We fit out 19-inch data cabinets, and the patch cords of our 24-port panels and switches hang loose across the equipment.
We need a one-unit rack panel with a covered cable duct on its front, to mount above or below that equipment.

1. Volume: 20,000 a year.
2. Rack fit to IEC 60297: unit height 44.45 mm, panel width 482.6 mm, fixing centres 465.1 mm across and 31.75 mm in height. The clear opening between posts is 450 mm. Posts have 9.5 mm square holes and are up to 2.5 mm thick. The next unit's screws stand 12.7 mm from ours. Supply all M6 mounting hardware.
3. It may stand at most 70 mm in front of the posts, because of the door.
4. It takes 24 cords of 5 to 6 mm diameter and is then no more than 40 % full.
5. Cords enter and leave above, below and at both ends. Openings along the length are at most 25 mm apart. A cord goes in from the front with both plugs connected.
6. Cords stay in while the cover is off.
7. The cover goes on and comes off by hand from the front, with 10 to 25 N. There is no free room beside the cabinet, and neighbouring equipment stays in place.
8. The cords load it with up to 25 N for years. With the cover on, it must not sag out of its own unit.
9. It closes its unit against cooling air that would bypass the equipment.
10. Indoor use, 10 to 40 °C. Black.
11. Complete mass at most 0.7 kg, so that one person can hold it and drive the screws.
12. The maker is a sheet-metal and plastic-profile shop. It has no press tool for plastic profiles, and we will not add one.

# The design

**What the cords ask for**

Twenty-four 6 mm cords have a section of 24 × 28.3 = 679 mm². At 40 % fill the duct needs 1,700 mm² inside. I design for 30 N of cords, which leaves margin over the 25 N asked. Their weight acts about 31 mm in front of the panel. The second load is a hand pressing the cover on, up to 25 N at mid-span.

A cord must enter sideways with its plugs connected, yet not fall out. So each opening has to yield to a finger and close again.

**What holds the cords**

| Option | Result |
|---|---|
| Steel rings on a panel | Light, but they carry no cover and leave cords loose between rings |
| Trough and panel folded from one steel sheet | A 1 mm steel finger pressed in far enough for a cord strains 0.74 %. Mild steel yields near 0.1 %, so it stays bent |
| Moulded plastic duct | The channel is 36 mm wide behind a 26 mm mouth, so a plain core cannot be drawn out to the front |
| **Slotted plastic profile on a steel panel** | The fingers spring, the steel carries the span, and both suit the shop |

**A section between the door and the cords**

The duct is 40 mm high, which leaves 2.2 mm to the unit's edge above and below. With its cover it is 60 mm deep. The walls are 2 mm and the base is 3 mm, to hold the walls square; that is still within 1.5 times the wall, which an extrusion cools evenly. About 1,920 mm² is free inside, and about 1,880 mm² once the cover bends the fingers in by 1 mm.

Panel flanges and duct are 432 mm long. That clears the 450 mm opening by 9 mm a side and leaves about 10 mm between the duct's ends and the screws' cup washers.

**Fingers that let a cord in and keep it**

Each wall has 21 slots at 20.2 mm pitch, which makes 22 fingers. The slots are 7 mm wide and narrow to a 3 mm throat near the front. They stop 10.5 mm from the panel, so a plain strip ties the fingers together.

To admit a cord, one finger is pressed in by 13 degrees, or 46.7 × tan 13° = 10.8 mm at its hook. I estimate a single finger at 0.44 N/mm, so this takes about 5 N. The strain is at most 3 × 2 × 10.8 / (2 × 46.7²) = 1.5 %, which rigid PVC springs back from. A 2.5 mm wall would double the force. A 25 mm pitch would make the fingers 18 mm wide instead of 13.2 and raise it by a third.

**A cover that needs no room at the side**

| Option | Result |
|---|---|
| Cover that only slides | Needs 432 mm of free room beside the duct |
| Cover held by screws | Needs a tool |
| **Cover that snaps over the fingers** | Peels from an end |

The fingers slope inward by 5 mm near the front and end in outward hooks, so the cover's lips lie flush with the walls. A barb inside each lip pushes the hooks in by 2.8 mm as it passes. They spring back by 1.8 mm. The last 1 mm stays as preload against rattling.

The barbs hold with a 55 degree flank. At an estimated 0.44 N/mm and a friction of 0.3, one hook resists with 0.44 × 2.8 × tan(55° + 17°) = 3.8 N. Peeling frees about two fingers a side at a time, so about 15 N. Friction from 0.18 to 0.42 gives about 11 to 23 N. With a 1 mm undercut the low end would drop to about 8 N, below the limit. Tipping the whole cover off would free 22 hooks at once and take 22 × 3.8 = 84 N, so it has to be peeled.

Pressed on from an end, the barbs' ramps of about 48 degrees take 4 × 0.44 × 2.8 × tan(48° + 17°) = 11 N, or 8 to 14 N over the same range of friction. The low end misses the 10 N asked.

The hooks' corners beside the slots are countersunk, so that a sliding cover picks up each next finger. The outermost corners are not, so to slide the cover on from an end, where there is room, the end fingers are first pressed in by hand.

**A panel that does not bow**

A flat 1.5 mm sheet on its end screws would bow by 25 × 465³ / (48 × 210,000 × 12.2) = 20 mm under the pressing hand. Flanges folded back to 10 mm depth raise the second moment from 12 to about 620 mm⁴, and the bow falls to 0.4 mm. A 2 mm sheet would add about 110 g and use up the whole mass allowance. The panel has no cable windows, so it blanks the unit.

**Joining PVC to steel**

Three 4 mm blind rivets sit on the centre line, at the middle and 199 mm to either side. The cords pull on them with only 30 × 31 / 19 = 49 N in all. They are set from inside the duct, so the bulb forms against steel and not in plastic.

PVC grows about 0.35 mm more than steel over 199 mm in 30 K. The middle rivet sits in a round hole and locates the duct. The outer ones sit in 7 × 4.2 mm slots. An 8 mm rivet head alone would bear on only 25 mm² around such a slot; a 12 mm washer bears on 87 mm².

**Pieces and processes**

| Piece | Material | Process, and what it asks |
|---|---|---|
| Panel | Steel DC01, 1.5 mm | Progressive die, then black powder coat. One thickness, relief notches at the bends' ends, holes that allow for 0.08 mm of coat |
| Duct | Black rigid PVC | Extruded, sawn, routed on a mandrel that backs the fingers. One section, one shape of cable slot, a throat that a small cutter passes |
| Cover | Black rigid PVC | Extruded and sawn. One section, no machining |
| 3 blind rivets 4 × 10 | Aluminium, lacquered black | Bought. The grip of 5.5 mm lies in their 5 to 6.5 range |
| 3 large washers M4 | Black zinc-plated steel | Bought |
| 4 screws M6 × 12 | Black zinc-plated steel | Bought |
| 4 cup washers, 12.5 mm | Black polyamide | Bought. They protect the paint and clear the next unit's screws |
| 4 cage nuts M6 | Black zinc-plated steel | Bought, for 9.5 mm square holes |
| Zip bag | Polyethylene | Bought, holds the twelve mounting parts |

On a 2.5 mm post, cup floor, ear, post and cage take about 5.7 mm of the screw and its chamfer 0.6 mm. The remaining 5.7 mm fills the 4 mm nut. A 10 mm screw would not.

**Order of assembly**

1. Lay the duct on the coated panel.
2. Place the washers and set the middle rivet, then the outer two, with a long-nosed tool through the 26 mm mouth.
3. Snap the cover on.
4. Put the cup washers on the screws, bag them with the cage nuts, and pack.

**Check against the brief**

| Need | Verdict |
|---|---|
| 1, 12. Volume and shop | Met in method: no profile punch is needed. Routing time is not costed |
| 2. Rack fit | Met: 482.8 × 43.6 mm coated, where the standard allows 0.4 mm on the width; 432 mm between the posts, hardware included |
| 3. Depth | Met: 61.7 mm from the posts, coat included |
| 4. Fill | Met: 36 % with the cover on |
| 5. Openings; cord entry | Met at 20.2 mm pitch. Entry to be tested: the pressed throat is estimated at 6.3 mm for a 6 mm cord |
| 6. Cords stay in | Met in the slots: 3 mm throat against 5 mm cords. Between the slots only the fingers' 5 mm inward steps hold them back from the 26 mm mouth; to be tested with stiff cords |
| 7. Cover force and access | Access met. Force missed: estimated 11 to 23 N to peel it off while the duct's walls are straight, but 7 to 31 N within the limits of their angle. Pressing it on takes an estimated 8 to 14 N, or 5 to 19 N within those limits. Barbs and hooks must both change |
| 8. Sag | To be tested. Estimate after creep: 1.7 mm at 25 N and 2.0 mm at 30 N, against 2.2 mm free, or 1.8 mm if the panel sits low on its screws. That low, 0.1 mm is left at 25 N and nothing at 30 N; if the test, run at 40 °C, confirms it, the duct must be made lower |
| 9. Air | Met, except for four notches of 1.5 × 3.5 mm and the 0.4 mm gaps to the next units |
| 10. Temperature, colour | Met: the rivet slots leave 1.5 mm of play each way. Panel, duct, cover and hardware are black. The metal hardware costs slightly more so, but bright metal would miss the colour. Only the rivets' mandrels stay bright, under the cover and behind the panel |
| 11. Mass | Met: about 0.6 kg |

Weak spots, of which I accept all but the cover's force:

- With the cover off for long, the sag at 25 N is estimated at 2.4 mm, slightly past the unit.
- Walls extruded 1 degree toe-in lose the preload (57 × tan 1° = 1 mm). At 2.8 degrees the cover no longer catches, so the duct's drawing holds the walls within 1 degree either way. Already at 1 degree the low end of the peeling force falls to 11 × 1.8 / 2.8 = 7 N, below the 10 N asked, and 1 degree toe-out lifts the high end to 23 × 3.8 / 2.8 = 31 N. Before release the barbs and hooks must be corrected until the cover's force test, on and off, gives 10 to 25 N at both limits. Between them the force varies 3.8 / 1.8 = 2.1 times, where the brief allows 2.5. That leaves 2.5 / 2.1 = 1.2 times for changes in friction, but the range estimated above takes 23 / 11 = 2.1 times. So the flank alone won't do: the hooks must also change, so that their force depends less on the walls' angle.
- Only friction stops the cover from sliding lengthwise.
- The cup washers stay inside the unit by just 0.1 mm.

The model does not yet have the corrected barbs and hooks: its flanks are drawn at 55 degrees.

design.py (build123d, millimetres) builds the pieces and their assembly, and ends with product, the parts list, where each made piece names the folder of its shop programs. Its other words: bodies: what moves as one, the first standing still; joins: how the copies of a body hold; joints: a tree, each at 0 in the pose drawn; holds_by: the pair that keeps a setting, or hand, or load; flexible: thin and springy; followers: pushed along until they touch; order: each copy with the way it comes from, and how far; show: about six seconds of the product at work; stands: false if it is held, hung or bolted down; mounted: what a wall, door or bench holds; set: formed after fitting; comes_out: pulls right out; beside: lies by the product; in_place: wound, tied or threaded where it sits; limbs: a latch, tab or flap that bends as part of its piece; carries: the load of its use; yearly: how many are made in a year; spec: the ratings, loads, sizes and flows of such a product; turn: leaves its place by turning; tools: tool points with their payload.

FILE: design.py
"""19-inch 1U cable duct panel: a steel rack panel, a slotted PVC duct riveted to it, and a snap-on cover."""
from math import cos, radians, sin, tan

from build123d import *


# Panel: 19-inch rack, 1U (IEC 60297, EIA-310)
PANEL_W, COATED_H, COAT = 482.6, 43.6, 0.08
RACK_PITCH_X, RACK_PITCH_Z = 465.1, 31.75
EAR_SLOT_L, EAR_SLOT_W, EAR_R = 10.5, 7, 1.5
SHEET, BEND_R = 1.5, 1
FLANGE_D = 10  # the lower flange is like the upper
RELIEF_W, RELIEF_D = 1.5, 3.5  # notches that keep the bends' ends from tearing

# Duct: 40 x 60 with its cover; depths count forward from the panel's face
DUCT_L, DUCT_H, DUCT_D = 432, 40, 60
WALL, WALL_R = 2, 1
BASE = 3  # thicker than the walls, which it holds square
NECK_AT, NECK_DROP, NECK_ANGLE = 49, 5, 40  # the fingers slope inward to their hooks
HOOK_T, HOOK_LEAN, HOOK_R = 1.2, 0.7, 0.5  # at the tip; the hook's front leans back
SLOTS, SLOT_PITCH, SLOT_W, SLOT_ROOT = 21, 20.2, 7, 10.5
SLOT_ROOT_R = 1.3  # left by the router's cutter
THROAT_W, THROAT_AT, THROAT_L, THROAT_RAMP, THROAT_R = 3, 50, 2.5, 2, 2.5
MOUTH_W = 6
LEAD_IN = 1.8  # the hooks' corners are countersunk, so that a sliding cover picks each finger up
FINGER_BEND = 13  # degrees: pressed in so far, a finger lets a 6 mm cord through its throat
FIX_PITCH = 50  # fixing slots in the base, large and small in turn
LARGE_FIXES, LARGE_FIX_L, LARGE_FIX_W = 3, 14, 6.5  # so many on each side of the middle
SMALL_FIXES, SMALL_FIX_L, SMALL_FIX_W = 4, 9, 4.5
RIVET_SLOT_L, RIVET_SLOT_W = 7, 4.2  # under the outer washers: the PVC can grow lengthwise only

# Cover
COVER_WALL, LIP_D, COVER_R = 1.5, 8, 1.5
RIB_ANGLE, RIB_R, LIP_END = 55, 0.4, 0.8  # a barb inside each lip: steep to the hooks, a ramp to the lip's end
UNDERCUT = 1.8  # of a seated hook behind its barb
PRELOAD = 1  # the barbs keep each finger, drawn unbent, pressed inward by this much
COVER_OPEN = 64
COVER_TIP = 15  # degrees: tipped so far about the lower hooks, the cover is clear of the upper ones

# Blind rivets 4 x 10 (ISO 15977, grip 5 to 6.5), set from inside the duct through large washers M4 (ISO 7093)
RIVETS, RIVET_PITCH = 3, 199
RIVET_D, MANDREL_D, RIVET_HEAD_D, RIVET_HEAD_H = 4, 2.2, 8, 1.3
RIVET_HOLE = 4.3  # 4.1 to 4.2 when coated
BULB_D, BULB_H, MANDREL_HEAD_D = 5.8, 2, 3.8
WASHER_D, WASHER_BORE, WASHER_T = 12, 4.3, 1

# Rack kit: screws M6 x 12 (ISO 7048), cup washers, and cage nuts for 9.5 square holes
SCREW_D, SCREW_L, HEAD_D, HEAD_H, HEAD_R = 6, 12, 10, 3.9, 1.2
RECESS_D, RECESS_W, RECESS_H = 6.7, 1.2, 3
CUP_D = 12.5  # stays within its unit: the next unit's screws stand 12.7 away
CUP_H, CUP_FLOOR, CUP_BORE, CUP_RECESS, CUP_R = 3.5, 1, 6.2, 10.2, 0.6
NUT_W, NUT_H = 10.5, 4
CAGE_T, CAGE_W, CAGE_H, CAGE_HOOK_W, CAGE_HOOK_H, POST_HOLE = 0.5, 13, 5, 8, 3, 9.5
BAG_L, BAG_W, ZIP_AT, ZIP_H = 81, 52, 75, 1.6
FILM = 0.2
BAG_RISE = [(0, 1), (5, 14), (13, 17), (52, 16), (ZIP_AT - 4, 1), (BAG_L, 1)]  # along the bag, height
BAG_AT, BAG_TURN = (97, -145), 24
# Where they lie in the bag: along it, across it, turned by. They lie in one layer, not in a heap
SCREW_PLACES = [(12, 9, -90), (25.5, -8, 90), (39, 8, -90), (52, -4, 0)]
NUT_PLACES = [(11.5, -11, 0), (25.5, 12, 0), (39, -14.5, 0), (52, 10, 90)]

PANEL_H = COATED_H - 2 * COAT
LIP_Z = DUCT_H / 2 - COVER_WALL  # inside of the cover's lips, and top of the unbent hooks
HEEL_AT = DUCT_D - COVER_WALL  # the cover's face lands on the hooks' heels
HOOK_AT = HEEL_AT - HOOK_LEAN - HOOK_T  # the back of the hooks
SINK_R = MOUTH_W / 2 + LEAD_IN
GRIP = WASHER_T + BASE + SHEET
MID = PANEL_H / 2
COVER_RUN = DUCT_L - SLOT_PITCH / 2  # from shut to the last finger, either way
UPWARD, DOWNWARD = (Align.CENTER, Align.CENTER, Align.MIN), (Align.CENTER, Align.CENTER, Align.MAX)


def make_panel():
    """Origin: middle of the front face."""
    with BuildPart() as panel:
        with BuildSketch(Plane.YZ) as channel:
            Rectangle(FLANGE_D, PANEL_H, align=(Align.MIN, Align.CENTER))
            fillet(channel.vertices().group_by(Axis.X)[0], BEND_R + SHEET)
            with Locations((SHEET, 0)):
                RectangleRounded(2 * FLANGE_D, PANEL_H - 2 * SHEET, BEND_R,
                                 align=(Align.MIN, Align.CENTER), mode=Mode.SUBTRACT)
        extrude(amount=DUCT_L / 2, both=True)
        with BuildSketch(Plane.XZ):
            RectangleRounded(PANEL_W, PANEL_H, EAR_R)
            Rectangle(DUCT_L, PANEL_H, mode=Mode.SUBTRACT)
            with GridLocations(DUCT_L + RELIEF_W, PANEL_H, 2, 2):
                SlotOverall(2 * RELIEF_D, RELIEF_W, rotation=90, mode=Mode.SUBTRACT)
        extrude(amount=-SHEET)
        with BuildSketch(Plane.XZ):
            with GridLocations(RACK_PITCH_X, RACK_PITCH_Z, 2, 2):
                SlotOverall(EAR_SLOT_L, EAR_SLOT_W)
            with GridLocations(RIVET_PITCH, 0, RIVETS, 1):
                Circle(RIVET_HOLE / 2)
        extrude(amount=-SHEET, mode=Mode.SUBTRACT)
    return panel.part


def duct_section():
    """The extruded U, as (y, z)."""
    top, groove = DUCT_H / 2, DUCT_H / 2 - NECK_DROP
    neck_end = NECK_AT + NECK_DROP / tan(radians(NECK_ANGLE))
    mitre = WALL * tan(radians(NECK_ANGLE / 2))
    corners = {(0, top): WALL_R, (-NECK_AT, top): WALL_R + WALL, (-neck_end, groove): WALL_R, (-HOOK_AT, groove): HOOK_R,
               (-HOOK_AT, LIP_Z): HOOK_R, (-HOOK_AT - HOOK_T, LIP_Z): HOOK_R, (-HEEL_AT, groove): WALL,
               (-HEEL_AT, groove - WALL): WALL_R, (mitre - neck_end, groove - WALL): WALL_R + WALL,
               (mitre - NECK_AT, top - WALL): WALL_R, (-BASE, top - WALL): WALL}  # with their radii
    with BuildSketch() as section:
        with BuildLine():
            FilletPolyline((0, 0), *corners, (-BASE, 0), radius=list(corners.values()))
            mirror(about=Plane.XZ)
        make_face()
    return section.sketch


def finger_slot():
    """One cable slot, as (x, y): wide part, throat, and a mouth that runs out past the hooks."""
    throat_end = THROAT_AT + THROAT_L
    with BuildSketch() as slot:
        with BuildLine():
            side = FilletPolyline(
                (SLOT_W / 2, -SLOT_ROOT), (SLOT_W / 2, -THROAT_AT + THROAT_RAMP),
                (THROAT_W / 2, -THROAT_AT), (THROAT_W / 2, -throat_end),
                (MOUTH_W / 2, -throat_end - THROAT_RAMP), (MOUTH_W / 2, -DUCT_D - MOUTH_W / 2), radius=THROAT_R)
            mirror(about=Plane.YZ)
            for end in (side @ 0, side @ 1):
                Line(end, (-end.X, end.Y))
        make_face()
        fillet(slot.vertices().group_by(Axis.Y)[-1], SLOT_ROOT_R)
    return slot.sketch


def make_duct():
    """Origin: middle of the base's back."""
    section, slot = duct_section(), finger_slot()
    with BuildPart() as duct:
        with BuildSketch(Plane.YZ):
            add(section)
        extrude(amount=DUCT_L / 2, both=True)
        with BuildSketch():
            with GridLocations(SLOT_PITCH, 0, SLOTS, 1):
                add(slot)
        extrude(amount=DUCT_H / 2, both=True, mode=Mode.SUBTRACT)
        with Locations(Pos(0, -HOOK_AT, LIP_Z), Pos(0, -HOOK_AT, -LIP_Z) * Rot(X=180)):
            with GridLocations(SLOT_PITCH, 0, SLOTS, 1):
                Cone(0, SINK_R, SINK_R, align=DOWNWARD, mode=Mode.SUBTRACT)
        with BuildSketch(Plane.XZ):
            with Locations([(side * (i + 1) * FIX_PITCH, 0) for side in (-1, 1) for i in range(LARGE_FIXES)]):
                SlotOverall(LARGE_FIX_L, LARGE_FIX_W)
            with GridLocations(FIX_PITCH, 0, 2 * SMALL_FIXES, 1):
                SlotOverall(SMALL_FIX_L, SMALL_FIX_W)
            with GridLocations(2 * RIVET_PITCH, 0, 2, 1):
                SlotOverall(RIVET_SLOT_L, RIVET_SLOT_W)
            Circle(RIVET_SLOT_W / 2)  # the middle rivet locates the duct
        extrude(amount=BASE, mode=Mode.SUBTRACT)
    return duct.part


def cover_section():
    """The extruded cover, as (y, z) from its front face. The barbs' steep sides bear on the hooks and draw it home."""
    top, angle = DUCT_H / 2, radians(RIB_ANGLE)
    seat = Vector(DUCT_D - HOOK_AT, LIP_Z - PRELOAD) + HOOK_R * Vector(sin(angle) - 1, cos(angle) - 1)  # where a hook bears
    crest = LIP_Z - PRELOAD - UNDERCUT - RIB_R * (1 / cos(angle) - 1)  # before it is rounded
    flank = [(seat.X + (seat.Y - z) / tan(angle), z) for z in (LIP_Z, crest)]
    with BuildSketch() as section:
        with BuildLine():
            FilletPolyline((COVER_WALL, 0), (COVER_WALL, LIP_Z), *flank, (LIP_D, top - LIP_END), (LIP_D, top), (0, top), (0, 0),
                           radius=[RIB_R] * 5 + [COVER_R])
            mirror(about=Plane.XZ)
        make_face()
    return section.sketch


def make_cover():
    """Origin: middle of the front face."""
    section = cover_section()
    with BuildPart() as cover:
        with BuildSketch(Plane.YZ):
            add(section)
        extrude(amount=DUCT_L / 2, both=True)
    return cover.part


def make_rivet():
    """As set. Origin: under the head; the shank points to -z."""
    with BuildPart() as rivet:
        Cylinder(RIVET_HEAD_D / 2, RIVET_HEAD_H, align=UPWARD)
        chamfer(rivet.edges().sort_by(Axis.Z)[-1], 0.7 * RIVET_HEAD_H)
        Cylinder(RIVET_D / 2, GRIP, align=DOWNWARD)
        with Locations((0, 0, -GRIP - BULB_H / 2)):
            Cylinder(BULB_D / 2, BULB_H)
        fillet(rivet.edges().sort_by(Axis.Z)[0], BULB_H / 2)
        with Locations((0, 0, -GRIP - BULB_H)):
            Cylinder(MANDREL_HEAD_D / 2, BULB_H, align=DOWNWARD)
        fillet(rivet.edges().sort_by(Axis.Z)[0], 0.7 * BULB_H)
        with Locations((0, 0, RIVET_HEAD_H)):
            Hole(MANDREL_D / 2, GRIP)
    return rivet.part


def make_washer():
    with BuildPart() as washer:
        with BuildSketch():
            Circle(WASHER_D / 2)
            Circle(WASHER_BORE / 2, mode=Mode.SUBTRACT)
        extrude(amount=WASHER_T)
    return washer.part


def make_screw():
    """Origin: under the head; the shank points to -z."""
    with BuildPart() as screw:
        Cylinder(HEAD_D / 2, HEAD_H, align=UPWARD)
        fillet(screw.edges().sort_by(Axis.Z)[-1], HEAD_R)
        Cylinder(SCREW_D / 2, SCREW_L, align=DOWNWARD)
        chamfer(screw.edges().sort_by(Axis.Z)[0], 0.1 * SCREW_D)
        for plane in (Plane.XZ, Plane.YZ):
            with BuildSketch(plane):
                Polygon((-RECESS_D / 2, HEAD_H), (0, HEAD_H - RECESS_H), (RECESS_D / 2, HEAD_H), align=None)
            extrude(amount=RECESS_W / 2, both=True, mode=Mode.SUBTRACT)
    return screw.part


def make_cup_washer():
    """Origin: where the screw's head bears."""
    with BuildPart() as cup:
        with Locations((0, 0, -CUP_FLOOR)):
            Cylinder(CUP_D / 2, CUP_H, align=UPWARD)
        fillet(cup.edges().sort_by(Axis.Z)[-1], CUP_R)
        with Locations((0, 0, CUP_H - CUP_FLOOR)):
            CounterBoreHole(CUP_BORE / 2, CUP_RECESS / 2, CUP_H - CUP_FLOOR)
    return cup.part


def make_cage_nut():
    """It stands on z = 0, hooks up."""
    # The nut floats in its cage; the two are drawn as one
    side, neck = (CAGE_W - CAGE_T) / 2, (POST_HOLE - CAGE_T) / 2
    with BuildPart() as nut:
        with BuildSketch(Plane.XZ):
            with BuildLine():
                FilletPolyline((0, CAGE_T / 2), (side, CAGE_T / 2), (side, CAGE_H), (neck, CAGE_H),
                               (neck, CAGE_H + CAGE_HOOK_H), (side - CAGE_T, CAGE_H + CAGE_HOOK_H), radius=CAGE_T)
                offset(amount=CAGE_T / 2)
            make_face()
            mirror(about=Plane.YZ)
        extrude(amount=NUT_W / 2, both=True)
        with BuildSketch(Plane.XY.offset(CAGE_H + CAGE_T / 2)):
            Rectangle(CAGE_W, NUT_W)
            Rectangle(CAGE_W, CAGE_HOOK_W, mode=Mode.SUBTRACT)
        extrude(amount=CAGE_HOOK_H, mode=Mode.SUBTRACT)
        with BuildSketch(Plane.XY.offset(CAGE_T)):
            RectangleRounded(NUT_W, NUT_W, CAGE_T)
        extrude(amount=NUT_H)
        Hole(SCREW_D / 2)
    return nut.part


def make_bag():
    """Filled; its mouth is a slit through the zip. Origin: middle of the sealed end, on the floor."""
    with BuildPart() as bag:
        with Locations((-ZIP_H / 2, 0), (ZIP_AT, 0)):  # seam and zip
            Box(ZIP_H, BAG_W, ZIP_H, align=UPWARD)
        for inset, mode in ((0, Mode.ADD), (FILM, Mode.SUBTRACT)):
            for x, height in BAG_RISE:
                with BuildSketch(Plane.YZ.offset(x)):
                    Ellipse(BAG_W / 2 - inset, height - inset)
                    split(bisect_by=Plane.XZ.offset(-inset), keep=Keep.BOTTOM)
            loft(ruled=True, mode=mode)
    return bag.part


kit = Pos(BAG_AT) * Rot(Z=BAG_TURN)
screw_places = [kit * Pos(x, y, FILM + CUP_D / 2) * Rot(Z=turn) * Rot(Y=90) for x, y, turn in SCREW_PLACES]
nut_places = [kit * Pos(x, y, FILM) * Rot(Z=turn) for x, y, turn in NUT_PLACES]

if __name__ == "__main__":
    panel, duct, cover = make_panel(), make_duct(), make_cover()
    rivet, washer = make_rivet(), make_washer()
    screw, cup_washer, cage_nut, bag = make_screw(), make_cup_washer(), make_cage_nut(), make_bag()
    rivet_places = [Pos(0, SHEET - GRIP, MID) * at * Rot(X=90) for at in GridLocations(RIVET_PITCH, 0, RIVETS, 1)]
    assembly = Compound(children=[
        Location((0, 0, MID)) * panel,  # Panel-1
        Location((0, 0, MID)) * duct,  # Duct-1
        Location((COVER_OPEN, -DUCT_D, MID)) * cover,  # Cover-1
        *[place * rivet for place in rivet_places],  # Rivet
        *[place * Pos(0, 0, -WASHER_T) * washer for place in rivet_places],  # Washer
        *[place * screw for place in screw_places],  # Rack screw
        *[place * cup_washer for place in screw_places],  # Cup washer
        *[place * cage_nut for place in nut_places],  # Cage nut
        kit * bag,  # Zip bag-1
    ])


def copies(name, count):
    return [f"{name}-{i + 1}" for i in range(count)]


rivets, washers = copies("Rivet", RIVETS), copies("Washer", RIVETS)
screws, cups, nuts = (copies(name, len(SCREW_PLACES)) for name in ("Rack screw", "Cup washer", "Cage nut"))
tip = {screw: list(-place.z_axis.direction) for screw, place in zip(screws, screw_places)}
first_slot = -(SLOTS - 1) * SLOT_PITCH / 2
fingers = {"end finger": (1, -PANEL_W / 2, first_slot), "upper fingers": (1, first_slot, PANEL_W / 2),
           "lower fingers": (-1, -PANEL_W / 2, PANEL_W / 2)}  # wall, from x, to x

product = {
    "name": "19-inch 1U cable duct panel",
    "yearly": 20000,
    "pieces": {
        "Panel": {"folder": "panel", "material": "steel DC01", "finish": "black paint"},  # powder coat
        "Duct": {"folder": "duct", "material": "PVC", "finish": "#2e2d30 plastic"},
        "Cover": {"folder": "cover", "material": "PVC", "finish": "#2e2d30 plastic"},
        # The metal hardware is bought black: the rivets lacquered, the steel with black zinc
        "Rivet": {"bought": "blind rivet 4 x 10, ISO 15977", "material": "aluminium", "finish": "black paint", "set": True},
        "Washer": {"bought": "large washer M4, ISO 7093", "material": "steel", "finish": "black paint"},
        "Rack screw": {"bought": "cross-recessed cheese head screw M6 x 12, ISO 7048", "material": "steel", "finish": "black paint",
                       "threads": [{"male": True, "d": SCREW_D, "pitch": 1, "from": [0, 0, 0], "to": [0, 0, -SCREW_L]}]},
        "Cup washer": {"bought": "rack cup washer M6", "material": "PA6", "finish": "black plastic"},
        "Cage nut": {"bought": "cage nut M6 for 9.5 square holes", "material": "steel", "finish": "black paint",
                     "threads": [{"male": False, "d": SCREW_D, "pitch": 1, "from": [0, 0, CAGE_T], "to": [0, 0, CAGE_T + NUT_H]}]},
        "Zip bag": {"bought": "zip bag 60 x 80", "material": "LDPE", "finish": "clear", "grams": 1, "flexible": True},
    },
    "bodies": {"frame": ["Panel-1", "Duct-1"], "cover": ["Cover-1"]},
    # Each rivet's bulb is upset behind the panel, and its head draws washer and duct against it
    "joins": [[rivet, "Panel-1", "stake"] for rivet in rivets],
    # The cover slides along the hooks; tipped about the lower ones, it snaps off and on at the front
    "joints": [{"name": "cover", "type": "turn-slide", "on": "frame", "moves": "cover",
                "at": [0, -HOOK_AT, MID - LIP_Z + PRELOAD], "axis": [1, 0, 0], "comes_out": True,
                "range": {"slide": [-COVER_RUN - COVER_OPEN, COVER_RUN - COVER_OPEN], "turn": [0, COVER_TIP]},
                "holds_by": ["upper fingers", "Cover-1"]}],
    "limbs": [{"name": name, "of": "Duct-1", "at": [(x0 + x1) / 2, -SLOT_ROOT, MID + side * (DUCT_H - WALL) / 2],
               "box": [[x0, -DUCT_D, min(0, side * MID)], [x1, -SLOT_ROOT, max(0, side * MID)]],
               "axis": [side, 0, 0], "range": [0, FINGER_BEND]} for name, (side, x0, x1) in fingers.items()],
    # The fingers spring outward against the cover's barbs
    "followers": [{"joint": name, "between": [name, "Cover-1"], "toward": -1} for name in fingers],
    "order": [
        {"put": ["Panel-1"]},
        {"put": ["Duct-1"], "from": [0, -1, 0], "travel": 20},
        {"put": washers, "from": [0, -1, 0], "travel": DUCT_D},
        {"put": rivets, "from": [0, -1, 0], "travel": DUCT_D},
        {"put": ["Cover-1"], "from": [0, -1, 0], "travel": 20},
        *[{"group": screw, "steps": [{"put": [screw]}, {"put": [cup], "from": tip[screw], "travel": SCREW_L}]}
          for screw, cup in zip(screws, cups)],
        *[{"put": [item], "from": [0, 0, 1], "travel": 30} for item in ["@" + screw for screw in screws] + nuts],
        {"put": ["Zip bag-1"], "in_place": "opened"},  # opened at its zip, filled with the kit, and shut again
    ],
    "show": [{"move": {"end finger": FINGER_BEND}, "seconds": 0.6}, {"move": {"end finger": 0}, "seconds": 0.4},
             {"move": {"cover.slide": -COVER_OPEN}, "seconds": 1.4}, {"move": {"cover.turn": COVER_TIP}, "seconds": 1.2},
             {"move": {"cover.turn": 0}, "seconds": 1.2}, {"move": {"cover.slide": 0}, "seconds": 1.2}],
    "stands": False, "mounted": ["Panel-1"], "beside": ["Zip bag-1"] + screws + cups + nuts,
    "carries": [{"on": ["Duct-1"], "newtons": 30}],  # a duct full of cords
    "spec": {"mates": [["Panel-1", "rack 19 1U"]], "swap": {"pull": [0, -1, 0], "grip": "Duct-1", "tools": True, "undo": screws},
             "grams": 600},
}
